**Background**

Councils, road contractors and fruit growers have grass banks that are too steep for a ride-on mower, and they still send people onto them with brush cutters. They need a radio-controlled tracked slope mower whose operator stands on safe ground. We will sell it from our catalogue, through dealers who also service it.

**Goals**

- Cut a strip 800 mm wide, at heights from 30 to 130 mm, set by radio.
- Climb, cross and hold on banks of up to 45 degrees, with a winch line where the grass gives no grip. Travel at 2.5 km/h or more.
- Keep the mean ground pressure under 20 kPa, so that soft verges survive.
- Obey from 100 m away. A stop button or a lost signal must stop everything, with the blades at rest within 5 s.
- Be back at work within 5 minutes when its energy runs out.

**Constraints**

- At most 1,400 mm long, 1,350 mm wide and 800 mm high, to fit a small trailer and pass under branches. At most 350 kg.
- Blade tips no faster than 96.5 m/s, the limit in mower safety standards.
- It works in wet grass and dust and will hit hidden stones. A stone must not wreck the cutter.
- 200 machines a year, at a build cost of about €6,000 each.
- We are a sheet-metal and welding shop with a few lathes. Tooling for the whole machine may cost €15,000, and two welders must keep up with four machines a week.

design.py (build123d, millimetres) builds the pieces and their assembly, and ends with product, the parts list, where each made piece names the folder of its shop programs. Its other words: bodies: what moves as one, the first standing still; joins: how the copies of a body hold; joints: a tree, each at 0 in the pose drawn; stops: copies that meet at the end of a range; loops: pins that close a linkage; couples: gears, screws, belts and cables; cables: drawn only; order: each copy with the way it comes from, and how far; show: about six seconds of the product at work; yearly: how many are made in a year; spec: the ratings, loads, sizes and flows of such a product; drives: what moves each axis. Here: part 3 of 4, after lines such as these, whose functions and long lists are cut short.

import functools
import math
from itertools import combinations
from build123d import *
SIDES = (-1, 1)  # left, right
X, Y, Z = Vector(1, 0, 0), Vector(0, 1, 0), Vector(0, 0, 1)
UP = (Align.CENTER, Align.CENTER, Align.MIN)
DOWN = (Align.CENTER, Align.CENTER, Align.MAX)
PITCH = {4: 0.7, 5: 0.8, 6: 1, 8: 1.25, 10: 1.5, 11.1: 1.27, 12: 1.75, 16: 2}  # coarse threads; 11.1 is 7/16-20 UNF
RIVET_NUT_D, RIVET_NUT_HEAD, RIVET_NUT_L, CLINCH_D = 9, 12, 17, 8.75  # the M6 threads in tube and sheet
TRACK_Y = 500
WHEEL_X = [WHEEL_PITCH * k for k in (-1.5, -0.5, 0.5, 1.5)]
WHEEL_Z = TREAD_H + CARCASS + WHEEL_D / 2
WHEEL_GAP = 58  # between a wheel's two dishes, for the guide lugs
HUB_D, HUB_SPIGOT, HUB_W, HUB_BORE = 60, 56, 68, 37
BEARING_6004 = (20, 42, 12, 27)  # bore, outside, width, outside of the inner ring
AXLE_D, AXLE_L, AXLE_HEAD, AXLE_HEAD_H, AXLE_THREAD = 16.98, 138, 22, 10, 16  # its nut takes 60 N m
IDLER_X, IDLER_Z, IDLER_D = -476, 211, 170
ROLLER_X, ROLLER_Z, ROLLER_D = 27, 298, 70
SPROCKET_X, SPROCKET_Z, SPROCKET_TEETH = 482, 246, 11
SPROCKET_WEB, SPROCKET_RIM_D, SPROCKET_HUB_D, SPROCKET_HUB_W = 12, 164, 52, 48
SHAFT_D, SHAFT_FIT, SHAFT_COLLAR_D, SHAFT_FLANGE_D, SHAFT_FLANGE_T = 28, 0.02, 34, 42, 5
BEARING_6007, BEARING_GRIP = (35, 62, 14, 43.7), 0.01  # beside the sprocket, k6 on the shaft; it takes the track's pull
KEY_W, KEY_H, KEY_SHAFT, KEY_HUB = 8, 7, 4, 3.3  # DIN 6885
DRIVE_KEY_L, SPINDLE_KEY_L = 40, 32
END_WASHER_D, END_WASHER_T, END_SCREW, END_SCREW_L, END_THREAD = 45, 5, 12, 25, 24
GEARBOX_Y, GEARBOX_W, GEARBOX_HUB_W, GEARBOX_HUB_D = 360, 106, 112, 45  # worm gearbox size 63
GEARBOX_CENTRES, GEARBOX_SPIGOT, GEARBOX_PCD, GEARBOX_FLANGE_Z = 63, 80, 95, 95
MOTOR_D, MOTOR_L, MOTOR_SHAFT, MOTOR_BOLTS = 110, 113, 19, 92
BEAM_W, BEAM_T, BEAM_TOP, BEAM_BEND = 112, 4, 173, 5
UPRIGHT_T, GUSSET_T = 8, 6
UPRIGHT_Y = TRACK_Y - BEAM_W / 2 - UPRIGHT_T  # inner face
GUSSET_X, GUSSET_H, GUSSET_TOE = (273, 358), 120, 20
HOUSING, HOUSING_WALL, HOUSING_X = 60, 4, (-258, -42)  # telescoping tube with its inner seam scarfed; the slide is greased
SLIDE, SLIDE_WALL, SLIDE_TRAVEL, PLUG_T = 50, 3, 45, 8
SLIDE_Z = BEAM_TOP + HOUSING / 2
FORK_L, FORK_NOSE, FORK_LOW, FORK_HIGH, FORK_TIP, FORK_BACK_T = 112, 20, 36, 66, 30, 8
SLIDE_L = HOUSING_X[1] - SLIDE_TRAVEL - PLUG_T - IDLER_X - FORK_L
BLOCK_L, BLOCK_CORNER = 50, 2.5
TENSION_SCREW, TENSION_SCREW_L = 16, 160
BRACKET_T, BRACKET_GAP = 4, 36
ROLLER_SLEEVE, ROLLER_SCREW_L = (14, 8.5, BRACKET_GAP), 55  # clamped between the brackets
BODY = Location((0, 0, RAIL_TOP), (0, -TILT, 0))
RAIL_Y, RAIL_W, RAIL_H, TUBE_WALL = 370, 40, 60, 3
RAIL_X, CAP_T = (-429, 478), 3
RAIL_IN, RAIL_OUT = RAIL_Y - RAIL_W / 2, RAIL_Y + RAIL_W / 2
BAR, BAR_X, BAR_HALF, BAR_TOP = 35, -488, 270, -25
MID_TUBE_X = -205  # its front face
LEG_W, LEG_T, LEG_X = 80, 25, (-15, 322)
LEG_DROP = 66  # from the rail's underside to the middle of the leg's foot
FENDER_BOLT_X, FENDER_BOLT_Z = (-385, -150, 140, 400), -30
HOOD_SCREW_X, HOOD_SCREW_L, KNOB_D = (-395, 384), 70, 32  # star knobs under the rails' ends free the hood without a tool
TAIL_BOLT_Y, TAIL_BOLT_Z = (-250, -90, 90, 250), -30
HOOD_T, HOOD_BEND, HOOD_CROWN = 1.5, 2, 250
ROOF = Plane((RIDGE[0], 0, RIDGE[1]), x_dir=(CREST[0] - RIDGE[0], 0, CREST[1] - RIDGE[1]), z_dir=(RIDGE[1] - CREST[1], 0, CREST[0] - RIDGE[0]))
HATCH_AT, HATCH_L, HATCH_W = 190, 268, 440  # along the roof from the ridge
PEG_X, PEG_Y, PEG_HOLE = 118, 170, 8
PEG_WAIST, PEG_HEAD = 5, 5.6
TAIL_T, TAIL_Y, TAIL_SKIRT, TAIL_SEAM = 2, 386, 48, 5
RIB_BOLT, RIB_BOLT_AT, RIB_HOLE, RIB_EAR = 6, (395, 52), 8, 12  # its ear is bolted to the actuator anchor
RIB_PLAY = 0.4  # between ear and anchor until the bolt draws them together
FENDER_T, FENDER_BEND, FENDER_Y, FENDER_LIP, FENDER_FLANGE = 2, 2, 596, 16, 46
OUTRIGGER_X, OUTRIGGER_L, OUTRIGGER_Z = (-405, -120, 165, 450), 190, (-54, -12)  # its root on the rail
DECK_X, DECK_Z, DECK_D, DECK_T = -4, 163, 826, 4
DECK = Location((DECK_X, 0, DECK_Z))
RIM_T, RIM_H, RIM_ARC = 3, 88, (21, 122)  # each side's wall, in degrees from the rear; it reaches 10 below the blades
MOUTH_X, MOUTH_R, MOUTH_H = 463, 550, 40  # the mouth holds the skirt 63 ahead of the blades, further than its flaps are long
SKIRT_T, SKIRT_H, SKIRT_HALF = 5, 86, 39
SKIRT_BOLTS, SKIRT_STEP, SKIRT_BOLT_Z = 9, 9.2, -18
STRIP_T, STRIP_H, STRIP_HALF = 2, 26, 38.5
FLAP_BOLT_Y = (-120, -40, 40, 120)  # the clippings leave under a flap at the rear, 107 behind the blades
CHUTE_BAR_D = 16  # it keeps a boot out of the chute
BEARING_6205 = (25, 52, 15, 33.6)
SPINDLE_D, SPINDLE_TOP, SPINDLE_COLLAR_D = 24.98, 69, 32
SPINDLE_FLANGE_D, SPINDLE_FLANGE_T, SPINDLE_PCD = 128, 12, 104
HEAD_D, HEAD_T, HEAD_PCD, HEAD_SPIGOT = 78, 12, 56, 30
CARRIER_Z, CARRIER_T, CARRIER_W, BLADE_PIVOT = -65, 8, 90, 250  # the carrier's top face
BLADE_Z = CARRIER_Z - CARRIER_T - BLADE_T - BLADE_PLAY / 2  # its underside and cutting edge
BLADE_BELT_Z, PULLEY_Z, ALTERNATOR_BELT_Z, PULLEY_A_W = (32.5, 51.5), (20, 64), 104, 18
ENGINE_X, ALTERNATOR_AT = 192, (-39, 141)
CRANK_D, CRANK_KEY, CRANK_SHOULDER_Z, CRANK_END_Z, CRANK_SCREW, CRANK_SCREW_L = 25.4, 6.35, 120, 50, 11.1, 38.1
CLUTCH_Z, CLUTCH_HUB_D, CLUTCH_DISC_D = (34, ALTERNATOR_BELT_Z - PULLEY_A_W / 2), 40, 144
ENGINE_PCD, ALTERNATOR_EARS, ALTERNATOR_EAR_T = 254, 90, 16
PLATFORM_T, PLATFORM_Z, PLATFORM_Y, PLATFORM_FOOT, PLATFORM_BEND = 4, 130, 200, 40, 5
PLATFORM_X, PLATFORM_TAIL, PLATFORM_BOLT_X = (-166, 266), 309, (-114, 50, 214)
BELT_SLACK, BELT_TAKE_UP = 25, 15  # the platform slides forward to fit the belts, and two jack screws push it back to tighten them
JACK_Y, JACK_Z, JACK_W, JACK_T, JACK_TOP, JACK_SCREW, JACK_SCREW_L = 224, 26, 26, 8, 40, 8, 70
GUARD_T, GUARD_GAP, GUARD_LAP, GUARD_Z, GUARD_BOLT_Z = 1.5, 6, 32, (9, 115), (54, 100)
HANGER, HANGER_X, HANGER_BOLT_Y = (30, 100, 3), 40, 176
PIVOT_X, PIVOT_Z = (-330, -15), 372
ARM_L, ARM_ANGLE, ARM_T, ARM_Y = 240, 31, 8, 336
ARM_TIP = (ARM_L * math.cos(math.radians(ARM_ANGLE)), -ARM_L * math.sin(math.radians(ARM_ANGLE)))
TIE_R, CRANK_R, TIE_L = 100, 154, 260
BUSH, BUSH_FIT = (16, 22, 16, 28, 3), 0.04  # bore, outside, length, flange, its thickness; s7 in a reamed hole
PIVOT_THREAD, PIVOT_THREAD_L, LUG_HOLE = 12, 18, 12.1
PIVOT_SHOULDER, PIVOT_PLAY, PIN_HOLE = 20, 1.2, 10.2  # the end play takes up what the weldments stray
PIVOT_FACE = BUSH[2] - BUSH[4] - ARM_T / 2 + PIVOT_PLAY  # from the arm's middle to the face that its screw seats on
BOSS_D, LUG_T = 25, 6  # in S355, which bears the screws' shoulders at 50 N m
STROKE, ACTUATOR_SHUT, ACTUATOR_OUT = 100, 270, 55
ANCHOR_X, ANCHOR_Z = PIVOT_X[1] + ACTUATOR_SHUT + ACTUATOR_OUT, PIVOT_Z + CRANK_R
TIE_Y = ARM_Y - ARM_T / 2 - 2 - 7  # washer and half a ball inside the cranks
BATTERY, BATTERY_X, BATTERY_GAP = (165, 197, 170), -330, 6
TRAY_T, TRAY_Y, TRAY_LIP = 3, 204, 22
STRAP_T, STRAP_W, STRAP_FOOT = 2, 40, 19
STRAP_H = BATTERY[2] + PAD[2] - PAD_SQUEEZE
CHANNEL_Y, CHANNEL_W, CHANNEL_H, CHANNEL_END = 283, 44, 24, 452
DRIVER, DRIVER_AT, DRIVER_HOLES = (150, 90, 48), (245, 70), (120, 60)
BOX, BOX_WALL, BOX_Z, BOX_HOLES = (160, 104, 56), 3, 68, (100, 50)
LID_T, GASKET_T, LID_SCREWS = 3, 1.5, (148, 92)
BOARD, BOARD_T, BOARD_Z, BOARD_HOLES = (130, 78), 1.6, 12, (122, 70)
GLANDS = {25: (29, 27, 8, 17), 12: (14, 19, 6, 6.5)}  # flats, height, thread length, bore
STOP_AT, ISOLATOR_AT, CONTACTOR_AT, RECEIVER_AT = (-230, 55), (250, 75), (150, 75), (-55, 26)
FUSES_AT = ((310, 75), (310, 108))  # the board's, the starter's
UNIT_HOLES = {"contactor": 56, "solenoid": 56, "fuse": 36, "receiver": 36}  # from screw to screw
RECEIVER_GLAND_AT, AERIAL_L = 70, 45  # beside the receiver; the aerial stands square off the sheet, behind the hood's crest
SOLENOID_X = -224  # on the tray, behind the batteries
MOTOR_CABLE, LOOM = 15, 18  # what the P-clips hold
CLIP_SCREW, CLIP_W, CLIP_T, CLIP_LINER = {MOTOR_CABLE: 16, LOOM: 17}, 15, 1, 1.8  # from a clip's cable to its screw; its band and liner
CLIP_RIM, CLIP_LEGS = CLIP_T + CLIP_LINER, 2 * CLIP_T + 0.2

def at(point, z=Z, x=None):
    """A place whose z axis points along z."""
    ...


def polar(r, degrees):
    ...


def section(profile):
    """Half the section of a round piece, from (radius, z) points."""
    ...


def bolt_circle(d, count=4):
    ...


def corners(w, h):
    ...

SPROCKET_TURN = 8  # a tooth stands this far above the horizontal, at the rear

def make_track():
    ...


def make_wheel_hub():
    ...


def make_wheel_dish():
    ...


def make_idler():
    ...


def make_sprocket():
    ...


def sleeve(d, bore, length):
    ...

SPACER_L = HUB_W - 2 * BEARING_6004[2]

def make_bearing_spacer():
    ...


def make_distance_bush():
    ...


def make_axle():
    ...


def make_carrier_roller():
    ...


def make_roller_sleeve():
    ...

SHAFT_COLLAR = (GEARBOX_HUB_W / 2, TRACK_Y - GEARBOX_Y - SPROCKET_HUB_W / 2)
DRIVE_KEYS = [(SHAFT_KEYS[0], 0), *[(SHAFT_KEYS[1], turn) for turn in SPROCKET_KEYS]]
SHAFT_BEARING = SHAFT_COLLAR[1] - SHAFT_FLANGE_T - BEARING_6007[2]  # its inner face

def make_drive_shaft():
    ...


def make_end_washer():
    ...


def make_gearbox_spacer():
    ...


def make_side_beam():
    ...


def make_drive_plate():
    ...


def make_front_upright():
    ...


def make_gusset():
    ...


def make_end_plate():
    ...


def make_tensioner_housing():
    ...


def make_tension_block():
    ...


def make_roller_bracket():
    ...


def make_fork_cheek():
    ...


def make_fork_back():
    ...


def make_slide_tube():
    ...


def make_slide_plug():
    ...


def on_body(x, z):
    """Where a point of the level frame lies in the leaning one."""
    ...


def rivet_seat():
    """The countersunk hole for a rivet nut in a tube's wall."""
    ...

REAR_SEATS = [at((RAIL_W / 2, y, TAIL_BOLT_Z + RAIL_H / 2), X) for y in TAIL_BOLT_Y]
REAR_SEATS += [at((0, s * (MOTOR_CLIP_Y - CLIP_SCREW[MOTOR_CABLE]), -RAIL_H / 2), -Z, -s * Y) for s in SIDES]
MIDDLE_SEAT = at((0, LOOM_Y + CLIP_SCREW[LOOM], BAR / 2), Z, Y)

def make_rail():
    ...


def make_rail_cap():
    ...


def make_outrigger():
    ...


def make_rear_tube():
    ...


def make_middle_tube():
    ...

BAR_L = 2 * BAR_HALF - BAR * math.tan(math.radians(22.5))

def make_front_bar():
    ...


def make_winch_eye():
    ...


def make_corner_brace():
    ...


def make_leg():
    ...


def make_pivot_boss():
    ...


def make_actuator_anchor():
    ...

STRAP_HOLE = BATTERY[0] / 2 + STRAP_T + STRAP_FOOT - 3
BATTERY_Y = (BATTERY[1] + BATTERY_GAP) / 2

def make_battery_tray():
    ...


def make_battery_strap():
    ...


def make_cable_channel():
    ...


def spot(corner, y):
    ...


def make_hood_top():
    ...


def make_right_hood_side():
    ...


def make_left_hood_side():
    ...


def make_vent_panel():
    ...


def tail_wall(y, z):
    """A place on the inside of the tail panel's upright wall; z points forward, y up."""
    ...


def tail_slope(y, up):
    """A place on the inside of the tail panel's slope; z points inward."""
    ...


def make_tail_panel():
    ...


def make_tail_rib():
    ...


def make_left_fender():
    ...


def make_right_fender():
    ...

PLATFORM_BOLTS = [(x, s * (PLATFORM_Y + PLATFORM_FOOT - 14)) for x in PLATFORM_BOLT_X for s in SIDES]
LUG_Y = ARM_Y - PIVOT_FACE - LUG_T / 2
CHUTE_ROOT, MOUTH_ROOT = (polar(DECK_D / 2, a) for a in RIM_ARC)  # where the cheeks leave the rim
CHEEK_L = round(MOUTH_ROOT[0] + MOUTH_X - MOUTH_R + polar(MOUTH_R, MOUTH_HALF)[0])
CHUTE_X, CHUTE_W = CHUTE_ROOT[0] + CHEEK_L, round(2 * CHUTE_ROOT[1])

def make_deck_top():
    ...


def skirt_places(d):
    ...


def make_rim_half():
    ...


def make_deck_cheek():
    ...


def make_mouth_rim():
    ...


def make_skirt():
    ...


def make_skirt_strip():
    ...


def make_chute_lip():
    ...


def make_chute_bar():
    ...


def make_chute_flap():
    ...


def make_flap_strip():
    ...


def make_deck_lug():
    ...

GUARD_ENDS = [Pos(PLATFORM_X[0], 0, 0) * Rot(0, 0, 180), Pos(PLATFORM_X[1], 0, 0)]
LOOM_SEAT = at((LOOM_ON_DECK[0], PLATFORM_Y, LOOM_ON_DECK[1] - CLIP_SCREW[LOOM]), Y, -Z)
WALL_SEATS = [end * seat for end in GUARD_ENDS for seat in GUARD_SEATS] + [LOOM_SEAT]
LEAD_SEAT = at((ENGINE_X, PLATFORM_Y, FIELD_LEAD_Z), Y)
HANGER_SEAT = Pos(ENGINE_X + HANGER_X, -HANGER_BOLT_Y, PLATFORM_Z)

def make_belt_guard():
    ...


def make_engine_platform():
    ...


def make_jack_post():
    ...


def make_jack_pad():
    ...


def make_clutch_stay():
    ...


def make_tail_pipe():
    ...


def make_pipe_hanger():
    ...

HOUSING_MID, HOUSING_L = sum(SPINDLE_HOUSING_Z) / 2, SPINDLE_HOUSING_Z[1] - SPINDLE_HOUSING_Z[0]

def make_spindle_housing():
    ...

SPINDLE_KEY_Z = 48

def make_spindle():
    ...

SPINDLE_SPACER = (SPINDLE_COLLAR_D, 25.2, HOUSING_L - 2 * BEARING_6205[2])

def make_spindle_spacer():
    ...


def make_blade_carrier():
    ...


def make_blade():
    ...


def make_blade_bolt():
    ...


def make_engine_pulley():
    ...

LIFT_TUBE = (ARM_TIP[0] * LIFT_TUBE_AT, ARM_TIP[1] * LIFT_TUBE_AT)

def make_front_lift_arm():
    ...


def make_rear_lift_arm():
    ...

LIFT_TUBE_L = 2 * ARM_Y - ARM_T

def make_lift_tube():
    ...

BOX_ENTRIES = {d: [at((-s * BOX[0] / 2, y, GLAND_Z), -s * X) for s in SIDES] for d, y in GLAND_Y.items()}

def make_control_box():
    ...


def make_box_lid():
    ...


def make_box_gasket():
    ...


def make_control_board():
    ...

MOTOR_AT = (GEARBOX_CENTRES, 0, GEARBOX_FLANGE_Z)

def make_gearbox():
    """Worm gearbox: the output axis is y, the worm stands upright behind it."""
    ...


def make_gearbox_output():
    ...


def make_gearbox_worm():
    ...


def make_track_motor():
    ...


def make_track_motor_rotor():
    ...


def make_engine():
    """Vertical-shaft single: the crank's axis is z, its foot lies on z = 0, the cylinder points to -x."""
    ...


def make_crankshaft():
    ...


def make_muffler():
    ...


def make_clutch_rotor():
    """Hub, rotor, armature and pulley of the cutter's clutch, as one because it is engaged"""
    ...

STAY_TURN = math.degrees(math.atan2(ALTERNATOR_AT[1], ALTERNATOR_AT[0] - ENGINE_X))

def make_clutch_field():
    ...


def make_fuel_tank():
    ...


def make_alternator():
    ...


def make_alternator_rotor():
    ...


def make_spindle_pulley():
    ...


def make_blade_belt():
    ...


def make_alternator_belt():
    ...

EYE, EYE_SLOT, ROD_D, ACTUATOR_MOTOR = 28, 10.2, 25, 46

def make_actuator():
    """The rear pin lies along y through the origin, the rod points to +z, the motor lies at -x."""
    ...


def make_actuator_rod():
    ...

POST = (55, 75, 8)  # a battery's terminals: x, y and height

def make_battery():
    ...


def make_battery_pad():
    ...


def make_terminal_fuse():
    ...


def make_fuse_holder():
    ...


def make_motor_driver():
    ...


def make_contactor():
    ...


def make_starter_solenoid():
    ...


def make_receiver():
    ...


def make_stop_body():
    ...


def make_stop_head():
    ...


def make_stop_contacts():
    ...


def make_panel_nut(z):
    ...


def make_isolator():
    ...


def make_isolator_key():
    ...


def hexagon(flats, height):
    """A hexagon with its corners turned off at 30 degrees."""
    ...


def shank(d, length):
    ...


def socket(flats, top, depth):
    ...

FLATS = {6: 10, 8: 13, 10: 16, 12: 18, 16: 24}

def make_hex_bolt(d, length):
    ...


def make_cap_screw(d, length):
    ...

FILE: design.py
def make_button_screw(d, length):
    r, height, key = {5: (4.75, 2.75, 3), 6: (5.25, 3.3, 4), 8: (7, 4.4, 5)}[d]
    with BuildPart() as screw:
        revolve(section([(0, 0), (r, 0), (r, 0.15 * height), (0.82 * r, 0.62 * height), (0.45 * r, height), (0, height)]), Axis.Z)
        add(socket(key, height, 0.6 * height), mode=Mode.SUBTRACT)
        add(shank(d, length))
    return screw.part


def make_carriage_bolt(length):
    with BuildPart() as bolt:
        revolve(section([(0, 0), (10, 0), (10, 0.8), (5, 4.5, 9), (0, 4.5)]), Axis.Z)
        Box(8, 8, 5, align=DOWN)
        add(shank(7.99, length))
    return bolt.part


def make_hood_screw():
    with BuildPart() as knob:
        with BuildSketch(Plane.XY.offset(10)):
            Circle(KNOB_D / 2)
            with PolarLocations(KNOB_D / 2 + 2, 7):
                Circle(4.5, mode=Mode.SUBTRACT)
        extrude(amount=10)
        Cylinder(7, 10, align=UP)
        add(shank(6, HOOD_SCREW_L))
    return knob.part


def make_tapping_screw(d, length):
    with BuildPart() as screw:
        revolve(section([(0, -length), (0.1 * d, -length), (d / 2, 0.8 * d - length), (d / 2, 0), (0.95 * d, 0), (0.95 * d, 0.48 * d), (0.63 * d, 0.83 * d), (0, 0.83 * d)]), Axis.Z)
        with Locations((0, 0, 0.83 * d)), PolarLocations(0, 2, angular_range=180):
            Box(d, 0.2 * d, d, mode=Mode.SUBTRACT)
    return screw.part


FLANGED = {6: (10, 14.2, 1.1), 8: (13, 18, 1.2), 10: (15, 22, 1.5), 12: (18, 26, 1.8)}  # DIN 6921 and 6923: flats, flange, its edge


def flanged_head(d, height):
    flats, flange, edge = FLANGED[d]
    with BuildPart() as head:
        add(hexagon(flats, height))
        revolve(section([(0, 0), (flange / 2, 0), (flange / 2, edge), (0.45 * flats, edge + 0.25 * (flange - flats)), (0, edge + 0.25 * (flange - flats))]), Axis.Z)
    return head.part


def make_flange_bolt(d, length):
    with BuildPart() as bolt:
        add(flanged_head(d, {6: 6.6, 8: 8.1, 10: 9.2}[d]))
        add(shank(d, length))
    return bolt.part


def make_flange_nut(d):
    with BuildPart() as nut:
        add(flanged_head(d, d))
        Hole(d / 2)
    return nut.part


def make_nut(d, height, collar=0):
    with BuildPart() as nut:
        add(hexagon(FLATS[d], height))
        if collar:
            with Locations((0, 0, height)):
                Cone(0.47 * FLATS[d], 0.4 * FLATS[d], collar, align=UP)
        Hole(d / 2)
    return nut.part


def make_washer(d):
    return sleeve(*{10: (20, 10.5, 2), 16: (30, 17, 3)}[d])


def make_tie_rod():
    return shank(10, TIE_L)


def make_inner_ring(bearing):
    return sleeve(bearing[3], bearing[0], bearing[2])


def make_outer_ring(bearing):
    with BuildPart() as ring:
        add(sleeve(bearing[1], bearing[3] + 0.5, bearing[2]))
        chamfer(ring.edges().filter_by(GeomType.CIRCLE).group_by(SortBy.RADIUS)[-1], 0.3)
    return ring.part


def make_key(length):
    with BuildPart() as key:
        with BuildSketch():
            SlotOverall(length, KEY_W)
        extrude(amount=KEY_H)
        chamfer(key.edges().group_by(Axis.Z)[0] + key.edges().group_by(Axis.Z)[-1], 0.3)
    return key.part


def make_pivot_bush():
    bore, nominal, length, flange, thick = BUSH
    outside = nominal + BUSH_FIT
    with BuildPart() as bush:
        revolve(section([(bore / 2, thick - length), (outside / 2 - 0.4, thick - length), (outside / 2, thick - length + 0.4), (outside / 2, 0), (flange / 2, 0), (flange / 2, thick), (bore / 2, thick)]), Axis.Z)
    return bush.part


def make_pivot_screw():
    length, r, tip, shoulder = PIVOT_SHOULDER, PIVOT_THREAD / 2, -PIVOT_THREAD_L, BUSH[0] / 2 - 0.02
    with BuildPart() as screw:
        revolve(section([(0, tip), (r - 1, tip), (r, tip + 1), (r, -3.5), (r - 1.2, -3.5), (r - 1.2, 0), (shoulder, 0), (shoulder, length), (12, length), (12, length + 10), (11, length + 11), (0, length + 11)]), Axis.Z)
        add(socket(8, length + 11, 6.6), mode=Mode.SUBTRACT)
    return screw.part


ROD_END_L, ROD_END_THREAD, BALL_D, BALL_W = 43, 20, 19.05, 14


def make_rod_end():
    with BuildPart() as end:
        with Locations(at((0, 0, 0), Y)):
            Cylinder(13, 10.5)
        fillet(end.edges().filter_by(GeomType.CIRCLE), 1.5)
        with Locations((0, 0, -ROD_END_L)):
            Cylinder(7.5, ROD_END_L - 11.3, align=UP)
            add(hexagon(17, 6.5))
            Cylinder(5, ROD_END_THREAD, align=UP, mode=Mode.SUBTRACT)
        Sphere(BALL_D / 2 + 0.03, mode=Mode.SUBTRACT)
    return end.part


def make_rod_end_ball():
    with BuildPart() as ball:
        Sphere(BALL_D / 2)
        Box(BALL_D, BALL_W, BALL_D, mode=Mode.INTERSECT)
        with Locations(at((0, 0, 0), Y)):
            Hole(5)
    return ball.part


def make_grommet(hole, bore, t):
    r = hole / 2
    with BuildPart() as grommet:
        revolve(section([(bore / 2, 1.8), (r + 2, 1.8, 0.7), (r + 2, 0), (r, 0), (r, -t), (r + 2, -t), (r + 2, -t - 1.8, 0.7), (bore / 2, -t - 1.8)]), Axis.Z)
    return grommet.part


def make_peg():
    waist, head = PEG_WAIST / 2, PEG_HEAD / 2
    with BuildPart() as stud:  # its waist lies in the grommet, its head just under it
        revolve(section([(0, 0), (3.75, 0), (3.75, 0.8), (waist, 0.8), (waist, 6), (head, 7), (head, 8), (1.5, 12), (0, 12)]), Axis.Z)
    return stud.part


def make_rivet_nut():
    with BuildPart() as nut:  # drawn without the collar that setting folds behind the wall
        add(rivet_seat())
        add(shank(RIVET_NUT_D, RIVET_NUT_L))
        Hole(3)
        Cylinder(3.6, RIVET_NUT_L - 8, align=DOWN, mode=Mode.SUBTRACT)
    return nut.part


def make_clip_band(d):
    """The cable runs along y above the origin, the screw stands at +x."""
    r, bend, end = d / 2 + CLIP_LINER + CLIP_T / 2, 1.5 + CLIP_T / 2, CLIP_SCREW[d] + CLIP_W / 2
    middle, leg = d / 2 + CLIP_RIM, CLIP_LEGS - CLIP_T / 2
    fall = math.degrees(math.asin((middle - leg - bend) / (r + bend)))
    knee = polar(r + bend, fall)[0]
    with BuildPart() as band:
        with BuildLine(Plane.XZ) as path:
            Line((end, CLIP_T / 2), (0, CLIP_T / 2))
            CenterArc((0, middle), r, -90, -270 - fall)
            CenterArc((knee, leg + bend), bend, 180 - fall, 90 + fall)
            Line((knee, leg), (end, leg))
        with BuildSketch(Plane((end, 0, CLIP_T / 2), x_dir=Y, z_dir=-X)):
            Rectangle(CLIP_W, CLIP_T)
        sweep(path=path.line)
        with Locations((CLIP_SCREW[d], 0)):
            Cylinder(3.2, 10, mode=Mode.SUBTRACT)
        fillet(band.edges().filter_by(Axis.Z).group_by(Axis.X)[-1], 0.4 * CLIP_W)
    return band.part


def make_clip_liner(d):
    run, arc = {MOTOR_CABLE: (7.08, 292), LOOM: (7.85, 296)}[d]
    with BuildPart() as liner:
        with BuildSketch(Plane.YZ) as channel:  # it grips the band's edges
            with Locations((0, (CLIP_RIM - 0.8) / 2)):
                Rectangle(CLIP_W + 2.4, CLIP_RIM + 0.8)
            with Locations((0, CLIP_T / 2)):
                Rectangle(CLIP_W + 0.1, CLIP_T + 0.1, mode=Mode.SUBTRACT)
            with Locations((0, -0.5)):
                Rectangle(CLIP_W - 4, 1.2, mode=Mode.SUBTRACT)
        extrude(amount=run)
        revolve(channel.sketch, Axis((0, 0, d / 2 + CLIP_RIM), Y), arc)
        split(bisect_by=Plane.XY)
    return liner.part


def make_clinch_nut():
    with BuildPart() as nut:
        Cylinder(5.5, 4, align=UP)
        Cylinder(CLINCH_D / 2, 0.9, align=DOWN)
        Hole(3)
    return nut.part


def make_gland(d):
    flats, height, thread_l, bore = GLANDS[d]
    with BuildPart() as gland:  # drawn without the seal that fills its bore round the cables
        add(hexagon(flats, 0.24 * height))
        add(shank(d, thread_l))
        revolve(section([(0, 0), (0.48 * flats, 0), (0.48 * flats, height, 0.18 * flats), (0, height)]), Axis.Z)
        with Locations((0, 0, 0.3 * height)):
            add(hexagon(flats, 0.35 * height))
        Hole(bore / 2)
    return gland.part


def make_gland_nut():
    with BuildPart() as nut:
        add(hexagon(15, 2.8))
        Hole(6)
    return nut.part


# ---------------------------------------------------------------- where the copies stand: left before right, front before rear

FLIP = Rot(180, 0, 0)


def up(z):
    return Pos(0, 0, z)


def pair(place):
    return [place(s) for s in SIDES]


def each(places, *offsets):
    return [p * o for p in places for o in offsets]


def spots(points, z=0):
    return [Pos(x, y, z) for x, y in points]


def outward(x, y, z, x_dir=X):
    """A left and a right place whose z axes point away from the middle."""
    return pair(lambda s: at((x, s * y, z), s * Y, x_dir))


def lengthwise(x):
    """A left and a right place on the tensioners' axes."""
    return pair(lambda s: at((x, s * TRACK_Y, SLIDE_Z), X))


WHEELS = [at((x, s * TRACK_Y, WHEEL_Z), s * Y) for s in SIDES for x in WHEEL_X]
IDLERS = outward(IDLER_X, TRACK_Y, IDLER_Z)
HUBS = WHEELS + IDLERS
FORKS = pair(lambda s: Pos(IDLER_X, s * TRACK_Y, IDLER_Z))
ROLLERS = outward(ROLLER_X, TRACK_Y, ROLLER_Z)
KEY_WAY = Vector(polar(1, SPROCKET_TURN)[0], 0, polar(1, SPROCKET_TURN)[1])
SHAFTS = outward(SPROCKET_X, GEARBOX_Y, SPROCKET_Z, KEY_WAY)
GEARBOXES = pair(lambda s: Pos(SPROCKET_X, s * GEARBOX_Y, SPROCKET_Z))
WORMS = each(GEARBOXES, Pos(MOTOR_AT))
MOTORS = [p * Rot(0, 0, 90 + 90 * s) for p, s in zip(WORMS, SIDES)]
PLUG_X, BLOCK_X = IDLER_X + FORK_L + SLIDE_L, ROLLER_X - BLOCK_L / 2
BRACE_RUN = RAIL_IN - BAR_L / 2
VENT = BODY * ROOF.location * Pos(HATCH_AT, 0, HOOD_T)
PEGS = each([VENT], *spots(corners(2 * PEG_X, 2 * PEG_Y)))
VENT_GAP = 2.6  # a grommet's lip and a peg's flange
HOOD_SEATS = [BODY * Pos(x, s * RAIL_Y, 0) for s in SIDES for x in HOOD_SCREW_X]
RIB_Y = ARM_Y + (ARM_T + TAIL_T) / 2 + RIB_PLAY
BATTERIES = pair(lambda s: BODY * Pos(BATTERY_X, s * BATTERY_Y, TRAY_T))
POSTS = each(BATTERIES, *[Pos(POST[0], s * POST[1], BATTERY[2] + POST[2]) for s in SIDES])  # minus, plus, minus, plus
DRIVERS = pair(lambda s: BODY * tail_wall(s * DRIVER_AT[0], DRIVER_AT[1]))
CONTROL = BODY * tail_wall(0, BOX_Z)
CONTACTOR, BOARD_FUSE, STARTER_FUSE = (BODY * tail_slope(*p) for p in (CONTACTOR_AT, *FUSES_AT))
SOLENOID = BODY * at((SOLENOID_X, 0, TRAY_T), Z, Y)
OUTSIDE = up(-TAIL_T) * Rot(0, 180, 0)  # from the tail panel's inside to its outside
STOP, ISOLATOR, RECEIVER = (BODY * tail_slope(*p) * OUTSIDE for p in (STOP_AT, ISOLATOR_AT, RECEIVER_AT))
RECEIVER_GLAND = RECEIVER * Pos(-RECEIVER_GLAND_AT, 0)
REAR_TUBE, MIDDLE_TUBE = BODY * Pos(RAIL_X[1] - RAIL_W / 2, 0, -RAIL_H / 2), BODY * Pos(MID_TUBE_X + BAR / 2, 0, -BAR / 2)
FENDER_SEATS = [BODY * at((x, s * RAIL_OUT, FENDER_BOLT_Z), s * Y) for s in SIDES for x in FENDER_BOLT_X]
CLIP_SEATS = each([REAR_TUBE], *REAR_SEATS[4:]) + [MIDDLE_TUBE * MIDDLE_SEAT]
MOTOR_CLIPS = each(CLIP_SEATS[:2], Pos(-CLIP_SCREW[MOTOR_CABLE], 0))
LOOM_CLIPS = each([CLIP_SEATS[2], DECK * LOOM_SEAT], Pos(-CLIP_SCREW[LOOM], 0))
STRAP_SEATS = each(BATTERIES, *[Pos(s * STRAP_HOLE, 0, 0) for s in SIDES])
HALVES = [DECK * Rot(0, 0, 180), DECK]
MOUTH, CHUTE = DECK * Pos(MOUTH_R - MOUTH_X, 0) * Rot(0, 0, 180), DECK * Pos(CHUTE_X, 0)
JACK_PAD_X = PLATFORM_X[0] + 6

JACK_POST_X = PLATFORM_X[0] - BELT_SLACK - 6 - JACK_T
ENGINE, ALTERNATOR = DECK * Pos(ENGINE_X, 0, PLATFORM_Z), DECK * Pos(*ALTERNATOR_AT, PLATFORM_Z)
BLADE_PIVOTS = each(HALVES, Pos(BLADE_PIVOT, 0, 0))
FRAME_PIVOTS = [at((x, s * (ARM_Y + PIVOT_FACE), PIVOT_Z), -s * Y) for x in PIVOT_X for s in SIDES]
DECK_PIVOTS = [p for x in PIVOT_X for p in outward(x + ARM_TIP[0], ARM_Y - PIVOT_FACE, PIVOT_Z + ARM_TIP[1])]
TIE_PINS = [p for x in PIVOT_X for p in outward(x, TIE_Y, PIVOT_Z + TIE_R)]
ROD_ENDS = [at((x, s * TIE_Y, PIVOT_Z + TIE_R), k * X, Z) for x, k in zip(PIVOT_X, SIDES) for s in SIDES]
ACTUATORS = pair(lambda s: at((ANCHOR_X, s * ARM_Y, ANCHOR_Z), -X, Z))
ACTUATOR_EYES = [p for x in (PIVOT_X[1], ANCHOR_X) for p in outward(x, ARM_Y, ANCHOR_Z)]
END_WASHERS = each(SHAFTS, FLIP * up(GEARBOX_HUB_W / 2), up(SHAFT_COLLAR[1] + SPROCKET_HUB_W)) + [DECK * up(SPINDLE_TOP + 1), DECK * Pos(ENGINE_X, 0, CLUTCH_Z[0]) * FLIP]
HUB_BEARINGS = each(HUBS, FLIP * up(SPACER_L / 2), up(SPACER_L / 2))
SPINDLE_BEARINGS = each([DECK * up(HOUSING_MID)], FLIP * up(SPINDLE_SPACER[2] / 2), up(SPINDLE_SPACER[2] / 2))
SKIRT_NUT_D = 2 * math.sqrt((MOUTH_R - RIM_T) ** 2 - (FLATS[6] / 2) ** 2)
ALTERNATOR_SEATS = pair(lambda s: ALTERNATOR * Pos(s * ALTERNATOR_EARS, 0))

PLACES = {
    # running gear
    "Track": pair(lambda s: at((0, s * TRACK_Y, 0), -Y)),
    "Wheel hub": WHEELS,
    "Wheel dish": each(WHEELS, FLIP * up(WHEEL_GAP / 2), up(WHEEL_GAP / 2)),
    "Idler": IDLERS,
    "Hub bearing inner ring": HUB_BEARINGS,
    "Hub bearing outer ring": HUB_BEARINGS,
    "Bearing spacer": each(HUBS, up(-SPACER_L / 2)),
    "Distance bush": each(HUBS, FLIP * up(HUB_W / 2), up(HUB_W / 2)),
    "Axle": each(HUBS, up(-BEAM_W / 2)),
    "Wheel nut": each(WHEELS, up(BEAM_W / 2)),
    "Idler washer": each(IDLERS, up(BEAM_W / 2)),
    "Idler nut": each(IDLERS, up(BEAM_W / 2 + 3)),
    "Carrier roller": ROLLERS,
    "Roller sleeve": each(ROLLERS, up(-BRACKET_GAP / 2)),
    "Roller screw": each(ROLLERS, up(BRACKET_GAP / 2 + BRACKET_T)),
    "Roller nut": each(ROLLERS, FLIP * up(BRACKET_GAP / 2 + BRACKET_T)),
    "Fork cheek": each(FORKS, *[Pos(0, s * (BEAM_W - BEAM_T) / 2, 0) for s in SIDES]),
    "Fork back": each(FORKS, at((FORK_L, 0, (FORK_HIGH - FORK_LOW) / 2), X)),
    "Slide tube": lengthwise(IDLER_X + FORK_L),
    "Slide plug": lengthwise(PLUG_X),
    "Tension screw": lengthwise(PLUG_X + PLUG_T + TENSION_SCREW_L),
    "Tension lock nut": lengthwise(BLOCK_X + BLOCK_L),
    # track drives
    "Sprocket": each(SHAFTS, up(TRACK_Y - GEARBOX_Y)),
    "Drive shaft": SHAFTS,
    "Drive key": each(SHAFTS, *[Rot(0, 0, turn) * at((SHAFT_D / 2 - KEY_SHAFT, 0, z), X, Z) for z, turn in DRIVE_KEYS]),
    "Drive bearing inner ring": each(SHAFTS, up(SHAFT_BEARING)),
    "Drive bearing outer ring": each(SHAFTS, up(SHAFT_BEARING)),
    "End washer": END_WASHERS,
    "End screw": each(END_WASHERS[:5], up(END_WASHER_T)),
    "Gearbox": GEARBOXES,
    "Gearbox output": SHAFTS,
    "Gearbox worm": WORMS,
    "Gearbox spacer": outward(SPROCKET_X, GEARBOX_Y + GEARBOX_W / 2, SPROCKET_Z),
    "Gearbox screw": each(outward(SPROCKET_X, UPRIGHT_Y + UPRIGHT_T, SPROCKET_Z), *spots(bolt_circle(GEARBOX_PCD))),
    "Track motor": MOTORS,
    "Track motor rotor": WORMS,
    "Motor screw": each(WORMS, *spots(corners(MOTOR_BOLTS, MOTOR_BOLTS), 8)),
    # side frames
    "Side beam": pair(lambda s: Pos(0, s * TRACK_Y, WHEEL_Z)),
    "Drive plate": pair(lambda s: Pos(SPROCKET_X, s * (UPRIGHT_Y + UPRIGHT_T / 2), SPROCKET_Z)),
    "Front upright": pair(lambda s: Pos(0, s * (UPRIGHT_Y + UPRIGHT_T / 2), 0)),
    "Gusset": [at((x, s * (TRACK_Y - BEAM_W / 2), BEAM_TOP), s * X, s * Y) for s in SIDES for x in GUSSET_X],
    "End plate": pair(lambda s: at((HOUSING_X[1] + GUSSET_T / 2, s * (TRACK_Y - BEAM_W / 2), BEAM_TOP), s * X, s * Y)),
    "Tensioner housing": lengthwise(HOUSING_X[0]),
    "Tension block": lengthwise(BLOCK_X),
    "Roller bracket": [Pos(ROLLER_X, s * (TRACK_Y + k * (BRACKET_GAP + BRACKET_T) / 2), BEAM_TOP + HOUSING) for s in SIDES for k in SIDES],
    # main frame
    "Rail": pair(lambda s: BODY * Pos(0, s * RAIL_Y, 0)),
    "Rail cap": [BODY * at((x, s * RAIL_Y, -RAIL_H / 2), k * X) for x, k in zip(RAIL_X, SIDES) for s in SIDES],
    "Outrigger": [BODY * at((x, s * RAIL_OUT, 0), s * X, s * Y) for s in SIDES for x in OUTRIGGER_X],
    "Rear tube": [REAR_TUBE],
    "Middle tube": [MIDDLE_TUBE],
    "Front bar": [BODY * Pos(BAR_X + BAR / 2, 0, BAR_TOP - BAR / 2)],
    "Winch eye": [BODY * Pos(BAR_X, 0, BAR_TOP - BAR / 2)],
    "Corner brace": pair(lambda s: BODY * at((BAR_X + (BAR + BRACE_RUN) / 2, s * (BAR_L + BRACE_RUN) / 2, BAR_TOP - BAR / 2), s * Z, (1, -s, 0))),
    "Leg": [BODY * at((x, s * (RAIL_Y + LEG_DROP / 2), -RAIL_H - LEG_DROP / 2), -s * X, (0, s, 1)) for s in SIDES for x in LEG_X],
    "Pivot boss": FRAME_PIVOTS,
    "Actuator anchor": pair(lambda s: BODY * Pos(spot(on_body(ANCHOR_X, ANCHOR_Z), s * ARM_Y))),
    "Battery tray": [BODY],
    "Cable channel": [BODY * Pos(MID_TUBE_X + 10, CHANNEL_Y, 0)],
    "Rivet nut": FENDER_SEATS + each([REAR_TUBE], *REAR_SEATS[:4]) + CLIP_SEATS,
    # covers
    "Left fender": [BODY],
    "Right fender": [BODY],
    "Fender bolt": each(FENDER_SEATS, up(FENDER_T)),
    "Hood top": [BODY],
    "Left hood side": [BODY * Rot(0, 0, 180)],
    "Right hood side": [BODY],
    "Clinch nut": each(HOOD_SEATS, up(HOOD_T)) + each(STRAP_SEATS, FLIP * up(TRAY_T)) + each(each([DECK], *WALL_SEATS, HANGER_SEAT), FLIP * up(PLATFORM_T)),
    "Hood screw": each(HOOD_SEATS, FLIP * up(RAIL_H)),
    "Vent panel": [VENT * up(VENT_GAP)],
    "Vent peg": each(PEGS, up(VENT_GAP) * FLIP),
    "Peg grommet": PEGS,
    "Tail panel": [BODY],
    "Tail rib": pair(lambda s: BODY * Pos(0, s * RIB_Y, 0)),
    "Rib bolt": pair(lambda s: BODY * at(spot(RIB_BOLT_AT, s * (RIB_Y + TAIL_T / 2)), s * Y)),
    "Tail bolt": [BODY * tail_wall(y, TAIL_BOLT_Z) * OUTSIDE for y in TAIL_BOLT_Y],
    # deck and cutter
    "Deck top": [DECK],
    "Rim half": pair(lambda s: DECK * Rot(0, 0, s * sum(RIM_ARC) / 2)),
    "Deck cheek": [DECK * Pos(x + k * CHEEK_L / 2, s * (y - RIM_T / 2)) for (x, y), k in zip((MOUTH_ROOT, CHUTE_ROOT), SIDES) for s in SIDES],
    "Mouth rim": [MOUTH],
    "Skirt": [MOUTH],
    "Skirt strip": [MOUTH],
    "Chute lip": [CHUTE * Pos(-RIM_T, 0)],
    "Chute bar": [CHUTE * Pos(-CHUTE_BAR_D / 2 - 2, 0, CHUTE_BAR_D / 2 - RIM_H)],
    "Chute flap": [CHUTE],
    "Flap strip": [CHUTE * Pos(SKIRT_T, 0)],
    "Skirt bolt": each([MOUTH], *skirt_places(2 * (MOUTH_R + SKIRT_T + STRIP_T))) + [CHUTE * at((SKIRT_T + STRIP_T, y, SKIRT_BOLT_Z), X) for y in FLAP_BOLT_Y],
    "Skirt nut": each(each([MOUTH], *skirt_places(SKIRT_NUT_D)), FLIP) + [CHUTE * at((-RIM_T, y, SKIRT_BOLT_Z), -X) for y in FLAP_BOLT_Y],
    "Deck lug": [Pos(x + ARM_TIP[0], s * LUG_Y, PIVOT_Z + ARM_TIP[1]) for x in PIVOT_X for s in SIDES],
    "Spindle housing": [DECK],
    "Housing bolt": each(each([DECK], *spots(bolt_circle(SPINDLE_PCD), -DECK_T)), FLIP),
    "Spindle bearing inner ring": SPINDLE_BEARINGS,
    "Spindle bearing outer ring": SPINDLE_BEARINGS,
    "Spindle spacer": [DECK * up(HOUSING_MID - SPINDLE_SPACER[2] / 2)],
    "Spindle": [DECK],
    "Spindle key": [DECK * at((BEARING_6205[0] / 2 - KEY_SHAFT, 0, SPINDLE_KEY_Z), X, Z)],
    "Spindle pulley": [DECK],
    "Blade carrier": [DECK * up(CARRIER_Z)],
    "Carrier bolt": each(each([DECK], *spots(bolt_circle(HEAD_PCD), CARRIER_Z - CARRIER_T)), FLIP),
    "Blade": each(BLADE_PIVOTS, up(BLADE_Z)),
    "Blade bolt": each(BLADE_PIVOTS, up(CARRIER_Z - CARRIER_T) * FLIP),
    "Blade nut": each(BLADE_PIVOTS, up(CARRIER_Z)),
    "Engine platform": [DECK],
    "Platform bolt": each(each([DECK], *spots(PLATFORM_BOLTS, -DECK_T)), FLIP),
    "Platform nut": each([DECK], *spots(PLATFORM_BOLTS, PLATFORM_T)),
    "Jack post": pair(lambda s: DECK * Pos(JACK_POST_X, s * JACK_Y)),
    "Jack pad": pair(lambda s: DECK * Pos(JACK_PAD_X, s * JACK_Y)),
    "Jack screw": pair(lambda s: DECK * at((JACK_PAD_X - JACK_SCREW_L, s * JACK_Y, JACK_Z), -X)),
    "Jack lock nut": pair(lambda s: DECK * at((JACK_POST_X, s * JACK_Y, JACK_Z), -X)),
    "Engine": [ENGINE],
    "Crankshaft": [ENGINE],
    "Muffler": [ENGINE],
    "Tail pipe": [ENGINE],
    "Pipe hanger": [DECK * HANGER_SEAT],
    "Hanger bolt": [DECK * HANGER_SEAT * up(HANGER[2])],
    "Fuel tank": [ENGINE],
    "Engine bolt": each(each([ENGINE], *spots(bolt_circle(ENGINE_PCD), -PLATFORM_T)), FLIP),
    "Engine pulley": [DECK * Pos(ENGINE_X, 0, 0)],
    "Clutch rotor": [DECK * Pos(ENGINE_X, 0, 0)],
    "Clutch field": [DECK * Pos(ENGINE_X, 0, 0)],
    "Clutch stay": [DECK * Pos(ENGINE_X, 0, 0) * Rot(0, 0, STAY_TURN)],
    "Crank screw": each(END_WASHERS[5:], up(END_WASHER_T)),
    "Alternator": [ALTERNATOR],
    "Alternator rotor": [ALTERNATOR],
    "Alternator bolt": each(ALTERNATOR_SEATS, FLIP * up(PLATFORM_T)),
    "Alternator nut": each(ALTERNATOR_SEATS, up(ALTERNATOR_EAR_T)),
    "Blade belt": [DECK * up(z) for z in BLADE_BELT_Z],
    "Alternator belt": [DECK * up(ALTERNATOR_BELT_Z)],
    "Belt guard": each([DECK], *GUARD_ENDS),
    "Guard bolt": each(each([DECK], *WALL_SEATS[:8]), up(GUARD_T)),
    # lift
    "Front lift arm": pair(lambda s: Pos(PIVOT_X[0], s * ARM_Y, PIVOT_Z)),
    "Rear lift arm": pair(lambda s: Pos(PIVOT_X[1], s * ARM_Y, PIVOT_Z)),
    "Lift tube": [at((PIVOT_X[0] + LIFT_TUBE[0], -LIFT_TUBE_L / 2, PIVOT_Z + LIFT_TUBE[1]), Y)],
    "Pivot bush": each(FRAME_PIVOTS + DECK_PIVOTS, up(PIVOT_FACE + ARM_T / 2)),
    "Pivot screw": FRAME_PIVOTS + DECK_PIVOTS,
    "Pivot nut": each(DECK_PIVOTS, FLIP * up(LUG_T)),
    "Tie rod": each(ROD_ENDS[:2], up((TIE_L + PIVOT_X[0] - PIVOT_X[1]) / 2)),
    "Tie rod lock nut": each(ROD_ENDS, FLIP * up(ROD_END_L)),
    "Rod end": ROD_ENDS,
    "Rod end ball": ROD_ENDS,
    "Tie washer": each(TIE_PINS, up(BALL_W / 2)),
    "Tie bolt": each(TIE_PINS, up(ARM_Y + ARM_T / 2 - TIE_Y)),
    "Tie nut": each(TIE_PINS, FLIP * up(BALL_W / 2)),
    "Actuator": ACTUATORS,
    "Actuator rod": each(ACTUATORS, up(ACTUATOR_OUT)),
    "Actuator bolt": each(ACTUATOR_EYES, up(EYE / 2)),
    "Actuator nut": each(ACTUATOR_EYES, FLIP * up(EYE / 2)),  # a locknut, run up only until it touches
    # electrics
    "Battery": BATTERIES,
    "Battery strap": BATTERIES,
    "Battery pad": each(BATTERIES, up(STRAP_H)),
    "Strap bolt": each(STRAP_SEATS, up(STRAP_T)),
    "Main fuse": POSTS[3:],
    "Starter fuse": [STARTER_FUSE],
    "Board fuse": [BOARD_FUSE],
    "Terminal bolt": POSTS[:3] + [POSTS[3] * up(3)],
    "Motor driver": DRIVERS,
    "Contactor": [CONTACTOR],
    "Starter solenoid": [SOLENOID],
    "Solenoid screw": pair(lambda s: SOLENOID * Pos(s * UNIT_HOLES["solenoid"] / 2, 0, -TRAY_T) * FLIP),
    "Receiver": [RECEIVER],
    "Motor clip": MOTOR_CLIPS,
    "Motor clip liner": MOTOR_CLIPS,
    "Loom clip": LOOM_CLIPS,
    "Loom clip liner": LOOM_CLIPS,
    "Clip screw": each(CLIP_SEATS, up(CLIP_LEGS)),
    "Deck clip screw": [DECK * LOOM_SEAT * up(CLIP_LEGS)],
    "Panel screw": each(each(DRIVERS, *spots(corners(*DRIVER_HOLES))) + each([CONTROL], *spots(corners(*BOX_HOLES)))
                        + [p * Pos(s * UNIT_HOLES[unit] / 2, 0) for p, unit in ((CONTACTOR, "contactor"), (BOARD_FUSE, "fuse"), (STARTER_FUSE, "fuse")) for s in SIDES]
                        + pair(lambda s: RECEIVER * Pos(s * UNIT_HOLES["receiver"] / 2, 0)), OUTSIDE),
    "Stop body": [STOP],
    "Stop head": [STOP],
    "Stop contacts": [STOP],
    "Stop nut": [STOP],
    "Isolator": [ISOLATOR],
    "Isolator key": [ISOLATOR],
    "Isolator nut": [ISOLATOR],
    "Control box": [CONTROL],
    "Box gland": each([CONTROL], *BOX_ENTRIES[25]),
    "Small gland": each([CONTROL], *BOX_ENTRIES[12]) + [RECEIVER_GLAND, DECK * LEAD_SEAT],
    "Gland nut": [RECEIVER_GLAND * FLIP * up(TAIL_T)],
    "Control board": [CONTROL * up(BOARD_Z)],
    "Board screw": each([CONTROL], *spots(corners(*BOARD_HOLES), BOARD_Z + BOARD_T)),
    "Box gasket": [CONTROL * up(BOX[2])],
    "Box lid": [CONTROL * up(BOX[2] + GASKET_T)],
    "Lid screw": each([CONTROL], *spots(corners(*LID_SCREWS), BOX[2] + GASKET_T + LID_T)),
}


def placed(name, piece):
    return [place * piece for place in PLACES[name]]


if __name__ == "__main__":
    assembly = Compound(children=[
        *placed("Track", make_track()),  # Track
        *placed("Wheel hub", make_wheel_hub()),  # Wheel hub
        *placed("Wheel dish", make_wheel_dish()),  # Wheel dish
        *placed("Idler", make_idler()),  # Idler
        *placed("Hub bearing inner ring", make_inner_ring(BEARING_6004)),  # Hub bearing inner ring
        *placed("Hub bearing outer ring", make_outer_ring(BEARING_6004)),  # Hub bearing outer ring
        *placed("Bearing spacer", make_bearing_spacer()),  # Bearing spacer
        *placed("Distance bush", make_distance_bush()),  # Distance bush
        *placed("Axle", make_axle()),  # Axle
        *placed("Wheel nut", make_nut(16, 14.8, 4.8)),  # Wheel nut
        *placed("Idler washer", make_washer(16)),  # Idler washer
        *placed("Idler nut", make_nut(16, 14.8, 4.8)),  # Idler nut
        *placed("Carrier roller", make_carrier_roller()),  # Carrier roller
        *placed("Roller sleeve", make_roller_sleeve()),  # Roller sleeve
        *placed("Roller screw", make_button_screw(8, ROLLER_SCREW_L)),  # Roller screw
        *placed("Roller nut", make_nut(8, 6.8, 2.4)),  # Roller nut
        *placed("Fork cheek", make_fork_cheek()),  # Fork cheek
        *placed("Fork back", make_fork_back()),  # Fork back
        *placed("Slide tube", make_slide_tube()),  # Slide tube
        *placed("Slide plug", make_slide_plug()),  # Slide plug
        *placed("Tension screw", make_hex_bolt(TENSION_SCREW, TENSION_SCREW_L)),  # Tension screw
        *placed("Tension lock nut", make_nut(16, 8)),  # Tension lock nut
        *placed("Sprocket", make_sprocket()),  # Sprocket
        *placed("Drive shaft", make_drive_shaft()),  # Drive shaft
        *placed("Drive key", make_key(DRIVE_KEY_L)),  # Drive key
        *placed("Drive bearing inner ring", make_inner_ring(BEARING_6007)),  # Drive bearing inner ring
        *placed("Drive bearing outer ring", make_outer_ring(BEARING_6007)),  # Drive bearing outer ring
        *placed("End washer", make_end_washer()),  # End washer
        *placed("End screw", make_cap_screw(END_SCREW, END_SCREW_L)),  # End screw
        *placed("Gearbox", make_gearbox()),  # Gearbox
        *placed("Gearbox output", make_gearbox_output()),  # Gearbox output
        *placed("Gearbox worm", make_gearbox_worm()),  # Gearbox worm
        *placed("Gearbox spacer", make_gearbox_spacer()),  # Gearbox spacer
        *placed("Gearbox screw", make_cap_screw(8, 45)),  # Gearbox screw
        *placed("Track motor", make_track_motor()),  # Track motor
        *placed("Track motor rotor", make_track_motor_rotor()),  # Track motor rotor
        *placed("Motor screw", make_cap_screw(8, 20)),  # Motor screw
        *placed("Side beam", make_side_beam()),  # Side beam
        *placed("Drive plate", make_drive_plate()),  # Drive plate
        *placed("Front upright", make_front_upright()),  # Front upright
        *placed("Gusset", make_gusset()),  # Gusset
        *placed("End plate", make_end_plate()),  # End plate
        *placed("Tensioner housing", make_tensioner_housing()),  # Tensioner housing
        *placed("Tension block", make_tension_block()),  # Tension block
        *placed("Roller bracket", make_roller_bracket()),  # Roller bracket
        *placed("Rail", make_rail()),  # Rail
        *placed("Rail cap", make_rail_cap()),  # Rail cap
        *placed("Outrigger", make_outrigger()),  # Outrigger
        *placed("Rear tube", make_rear_tube()),  # Rear tube
        *placed("Middle tube", make_middle_tube()),  # Middle tube
        *placed("Front bar", make_front_bar()),  # Front bar
        *placed("Winch eye", make_winch_eye()),  # Winch eye
        *placed("Corner brace", make_corner_brace()),  # Corner brace
        *placed("Leg", make_leg()),  # Leg
        *placed("Pivot boss", make_pivot_boss()),  # Pivot boss
        *placed("Actuator anchor", make_actuator_anchor()),  # Actuator anchor
        *placed("Battery tray", make_battery_tray()),  # Battery tray
        *placed("Cable channel", make_cable_channel()),  # Cable channel
        *placed("Rivet nut", make_rivet_nut()),  # Rivet nut
        *placed("Left fender", make_left_fender()),  # Left fender
        *placed("Right fender", make_right_fender()),  # Right fender
        *placed("Fender bolt", make_flange_bolt(6, 20)),  # Fender bolt
        *placed("Hood top", make_hood_top()),  # Hood top
        *placed("Left hood side", make_left_hood_side()),  # Left hood side
        *placed("Right hood side", make_right_hood_side()),  # Right hood side
        *placed("Clinch nut", make_clinch_nut()),  # Clinch nut
        *placed("Hood screw", make_hood_screw()),  # Hood screw
        *placed("Vent panel", make_vent_panel()),  # Vent panel
        *placed("Vent peg", make_peg()),  # Vent peg
        *placed("Peg grommet", make_grommet(PEG_HOLE, PEG_WAIST, HOOD_T)),  # Peg grommet
        *placed("Tail panel", make_tail_panel()),  # Tail panel
        *placed("Tail rib", make_tail_rib()),  # Tail rib
        *placed("Rib bolt", make_flange_bolt(RIB_BOLT, 12)),  # Rib bolt
        *placed("Tail bolt", make_flange_bolt(6, 20)),  # Tail bolt
        *placed("Deck top", make_deck_top()),  # Deck top
        *placed("Rim half", make_rim_half()),  # Rim half
        *placed("Deck cheek", make_deck_cheek()),  # Deck cheek
        *placed("Mouth rim", make_mouth_rim()),  # Mouth rim
        *placed("Skirt", make_skirt()),  # Skirt
        *placed("Skirt strip", make_skirt_strip()),  # Skirt strip
        *placed("Chute lip", make_chute_lip()),  # Chute lip
        *placed("Chute bar", make_chute_bar()),  # Chute bar
        *placed("Chute flap", make_chute_flap()),  # Chute flap
        *placed("Flap strip", make_flap_strip()),  # Flap strip
        *placed("Skirt bolt", make_button_screw(6, 20)),  # Skirt bolt
        *placed("Skirt nut", make_nut(6, 5.2, 1.8)),  # Skirt nut
        *placed("Deck lug", make_deck_lug()),  # Deck lug
        *placed("Spindle housing", make_spindle_housing()),  # Spindle housing
        *placed("Housing bolt", make_flange_bolt(8, 16)),  # Housing bolt
        *placed("Spindle bearing inner ring", make_inner_ring(BEARING_6205)),  # Spindle bearing inner ring
        *placed("Spindle bearing outer ring", make_outer_ring(BEARING_6205)),  # Spindle bearing outer ring
        *placed("Spindle spacer", make_spindle_spacer()),  # Spindle spacer
        *placed("Spindle", make_spindle()),  # Spindle
        *placed("Spindle key", make_key(SPINDLE_KEY_L)),  # Spindle key
        *placed("Spindle pulley", make_spindle_pulley()),  # Spindle pulley
        *placed("Blade carrier", make_blade_carrier()),  # Blade carrier
        *placed("Carrier bolt", make_flange_bolt(10, 20)),  # Carrier bolt
        *placed("Blade", make_blade()),  # Blade
        *placed("Blade bolt", make_blade_bolt()),  # Blade bolt
        *placed("Blade nut", make_nut(16, 14.8, 4.8)),  # Blade nut
        *placed("Engine platform", make_engine_platform()),  # Engine platform
        *placed("Platform bolt", make_carriage_bolt(20)),  # Platform bolt
        *placed("Platform nut", make_flange_nut(8)),  # Platform nut
        *placed("Jack post", make_jack_post()),  # Jack post
        *placed("Jack pad", make_jack_pad()),  # Jack pad
        *placed("Jack screw", make_hex_bolt(JACK_SCREW, JACK_SCREW_L)),  # Jack screw
        *placed("Jack lock nut", make_nut(8, 4)),  # Jack lock nut
        *placed("Engine", make_engine()),  # Engine
        *placed("Crankshaft", make_crankshaft()),  # Crankshaft
        *placed("Muffler", make_muffler()),  # Muffler
        *placed("Tail pipe", make_tail_pipe()),  # Tail pipe
        *placed("Pipe hanger", make_pipe_hanger()),  # Pipe hanger
        *placed("Hanger bolt", make_flange_bolt(6, 12)),  # Hanger bolt
        *placed("Fuel tank", make_fuel_tank()),  # Fuel tank
        *placed("Engine bolt", make_flange_bolt(10, 20)),  # Engine bolt
        *placed("Engine pulley", make_engine_pulley()),  # Engine pulley
        *placed("Clutch rotor", make_clutch_rotor()),  # Clutch rotor
        *placed("Clutch field", make_clutch_field()),  # Clutch field
        *placed("Clutch stay", make_clutch_stay()),  # Clutch stay
        *placed("Crank screw", make_cap_screw(CRANK_SCREW, CRANK_SCREW_L)),  # Crank screw
        *placed("Alternator", make_alternator()),  # Alternator
        *placed("Alternator rotor", make_alternator_rotor()),  # Alternator rotor
        *placed("Alternator bolt", make_carriage_bolt(35)),  # Alternator bolt
        *placed("Alternator nut", make_flange_nut(8)),  # Alternator nut
        *placed("Blade belt", make_blade_belt()),  # Blade belt
        *placed("Alternator belt", make_alternator_belt()),  # Alternator belt
        *placed("Belt guard", make_belt_guard()),  # Belt guard
        *placed("Guard bolt", make_flange_bolt(6, 12)),  # Guard bolt
        *placed("Front lift arm", make_front_lift_arm()),  # Front lift arm
        *placed("Rear lift arm", make_rear_lift_arm()),  # Rear lift arm
        *placed("Lift tube", make_lift_tube()),  # Lift tube
        *placed("Pivot bush", make_pivot_bush()),  # Pivot bush
        *placed("Pivot screw", make_pivot_screw()),  # Pivot screw
        *placed("Pivot nut", make_flange_nut(PIVOT_THREAD)),  # Pivot nut
        *placed("Tie rod", make_tie_rod()),  # Tie rod
        *placed("Tie rod lock nut", make_nut(10, 5)),  # Tie rod lock nut
        *placed("Rod end", make_rod_end()),  # Rod end
        *placed("Rod end ball", make_rod_end_ball()),  # Rod end ball
        *placed("Tie washer", make_washer(10)),  # Tie washer
        *placed("Tie bolt", make_flange_bolt(10, 40)),  # Tie bolt
        *placed("Tie nut", make_nut(10, 8.4, 3)),  # Tie nut
        *placed("Actuator", make_actuator()),  # Actuator
        *placed("Actuator rod", make_actuator_rod()),  # Actuator rod
        *placed("Actuator bolt", make_hex_bolt(10, 45)),  # Actuator bolt
        *placed("Actuator nut", make_nut(10, 8.4, 3)),  # Actuator nut
        *placed("Battery", make_battery()),  # Battery
        *placed("Battery strap", make_battery_strap()),  # Battery strap
        *placed("Battery pad", make_battery_pad()),  # Battery pad
        *placed("Strap bolt", make_flange_bolt(6, 12)),  # Strap bolt
        *placed("Main fuse", make_terminal_fuse()),  # Main fuse
        *placed("Starter fuse", make_fuse_holder()),  # Starter fuse
        *placed("Board fuse", make_fuse_holder()),  # Board fuse
        *placed("Terminal bolt", make_flange_bolt(6, 12)),  # Terminal bolt
        *placed("Motor driver", make_motor_driver()),  # Motor driver
        *placed("Contactor", make_contactor()),  # Contactor
        *placed("Starter solenoid", make_starter_solenoid()),  # Starter solenoid
        *placed("Solenoid screw", make_button_screw(5, 8)),  # Solenoid screw
        *placed("Receiver", make_receiver()),  # Receiver
        *placed("Motor clip", make_clip_band(MOTOR_CABLE)),  # Motor clip
        *placed("Motor clip liner", make_clip_liner(MOTOR_CABLE)),  # Motor clip liner
        *placed("Loom clip", make_clip_band(LOOM)),  # Loom clip
        *placed("Loom clip liner", make_clip_liner(LOOM)),  # Loom clip liner
        *placed("Clip screw", make_cap_screw(6, 20)),  # Clip screw
        *placed("Deck clip screw", make_cap_screw(6, 12)),  # Deck clip screw
        *placed("Panel screw", make_button_screw(5, 8)),  # Panel screw
        *placed("Stop body", make_stop_body()),  # Stop body
        *placed("Stop head", make_stop_head()),  # Stop head
        *placed("Stop contacts", make_stop_contacts()),  # Stop contacts
        *placed("Stop nut", make_panel_nut(-TAIL_T - 6)),  # Stop nut
        *placed("Isolator", make_isolator()),  # Isolator

        *placed("Isolator key", make_isolator_key()),  # Isolator key
        *placed("Isolator nut", make_panel_nut(0)),  # Isolator nut
        *placed("Control box", make_control_box()),  # Control box
        *placed("Box gland", make_gland(25)),  # Box gland
        *placed("Small gland", make_gland(12)),  # Small gland
        *placed("Gland nut", make_gland_nut()),  # Gland nut
        *placed("Control board", make_control_board()),  # Control board
        *placed("Board screw", make_tapping_screw(2.9, 9.5)),  # Board screw
        *placed("Box gasket", make_box_gasket()),  # Box gasket
        *placed("Box lid", make_box_lid()),  # Box lid
        *placed("Lid screw", make_tapping_screw(3.5, 13)),  # Lid screw
    ])


# ---------------------------------------------------------------- the product


def of(name, *numbers):
    """The copies of a piece: those numbered, or all."""
    return [f"{name}-{n}" for n in numbers or range(1, len(PLACES[name]) + 1)]


def every(*names):
    return [copy for name in names for copy in of(name)]


def point(place, x=0, y=0, z=0):
    return (place * Pos(x, y, z)).position


def listed(vector):
    return [round(v, 4) + 0.0 for v in vector]


def made(material, finish, *names, **more):
    return {name: {"folder": name.lower().replace(" ", "_"), "material": material, "finish": finish, **more} for name in names}


def standard(bought, *names, **more):
    return {name: {"bought": bought, **more} for name in names}


def thread(male, d, start, end, pitch=None):
    return {"male": male, "d": d, "pitch": pitch or PITCH[d], "from": listed(start), "to": listed(end)}


def tapped(d, points, z, depth):
    return [thread(False, d, (x, y, z), (x, y, z + depth)) for x, y in points]


def steel(bought, grams, *names, **more):
    return standard(bought, *names, material="steel", finish="zinc steel", grams=grams, **more)


def flange_bolt(d, length, grams, *names):
    return steel(f"serrated hex flange bolt M{d} x {length}, class 8.8, zinc plated, DIN 6921", grams, *names, threads=[thread(True, d, (0, 0, -max(2 * PITCH[d], length - 2 * d - 6)), (0, 0, -length))])


def locking_screw(kind, d, length, grams, *names):
    size = "7/16-20 UNF x 1 1/2 inch" if d == CRANK_SCREW else f"M{d} x {length}"
    return standard(f"{kind} {size}, class 10.9, with a locking nylon patch", *names, material="steel", finish="blackened steel", grams=grams,
                    threads=[thread(True, d, (0, 0, 0), (0, 0, -length))])


def carriage_bolt(length, grams, name):
    return steel(f"carriage bolt M8 x {length}, DIN 603, class 8.8, zinc plated", grams, name, threads=[thread(True, 8, (0, 0, -6.25), (0, 0, -length))])


def flange_nut(d, grams, *names):
    return steel(f"serrated flange nut M{d}, class 8, zinc plated, DIN 6923", grams, *names, threads=tapped(d, [(0, 0)], 0, d))


def unit(bought, **parts):
    """The parts of one bought unit, each with its material, finish, grams and threads."""
    return {name.replace("_", " "): {"bought": bought, "material": material, "finish": finish, "grams": grams, **({"threads": threads} if threads else {})}
            for name, (material, finish, grams, *threads) in parts.items()}


def rubber(bought, grams, name):
    return standard(bought, name, material="rubber", finish="black rubber", grams=grams)


def gland(d, cables, grams, name):
    return standard(f"brass cable gland M{d} x 1.5, IP68, {cables}", name, material="brass", finish="nickel", grams=grams, threads=[thread(True, d, (0, 0, 0), (0, 0, -GLANDS[d][2]), 1.5)])


BLACK = "black paint"
PIECES = {
    **made("mild steel S235", BLACK, "Side beam", "Drive plate", "Front upright", "Gusset", "End plate", "Tensioner housing", "Tension block", "Roller bracket",
           "Fork cheek", "Fork back", "Slide tube", "Slide plug", "Rail", "Rail cap", "Outrigger", "Rear tube", "Middle tube", "Front bar", "Corner brace", "Leg", "Actuator anchor",
           "Battery tray", "Battery strap", "Cable channel", "Deck top", "Rim half", "Deck cheek", "Mouth rim", "Skirt strip", "Chute lip", "Chute bar", "Flap strip", "Winch eye",
           "Engine platform", "Jack post", "Jack pad", "Clutch stay", "Lift tube"),
    **made("steel DC01", BLACK, "Hood top", "Left hood side", "Right hood side", "Vent panel", "Tail panel", "Tail rib", "Left fender", "Right fender", "Belt guard"),
    **made("structural steel S355", BLACK, "Blade carrier", "Front lift arm", "Rear lift arm", "Pivot boss", "Deck lug"),
    **made("stainless steel 304", "stainless steel", "Tail pipe", "Pipe hanger"),
    **made("alloy steel 42CrMo4", BLACK, "Blade"),
    **made("ductile iron", BLACK, "Sprocket", "Idler"),
    **made("steel C45", "zinc steel", "Axle", threads=[thread(True, AXLE_THREAD, (0, 0, BEAM_W - 1), (0, 0, AXLE_L))]),
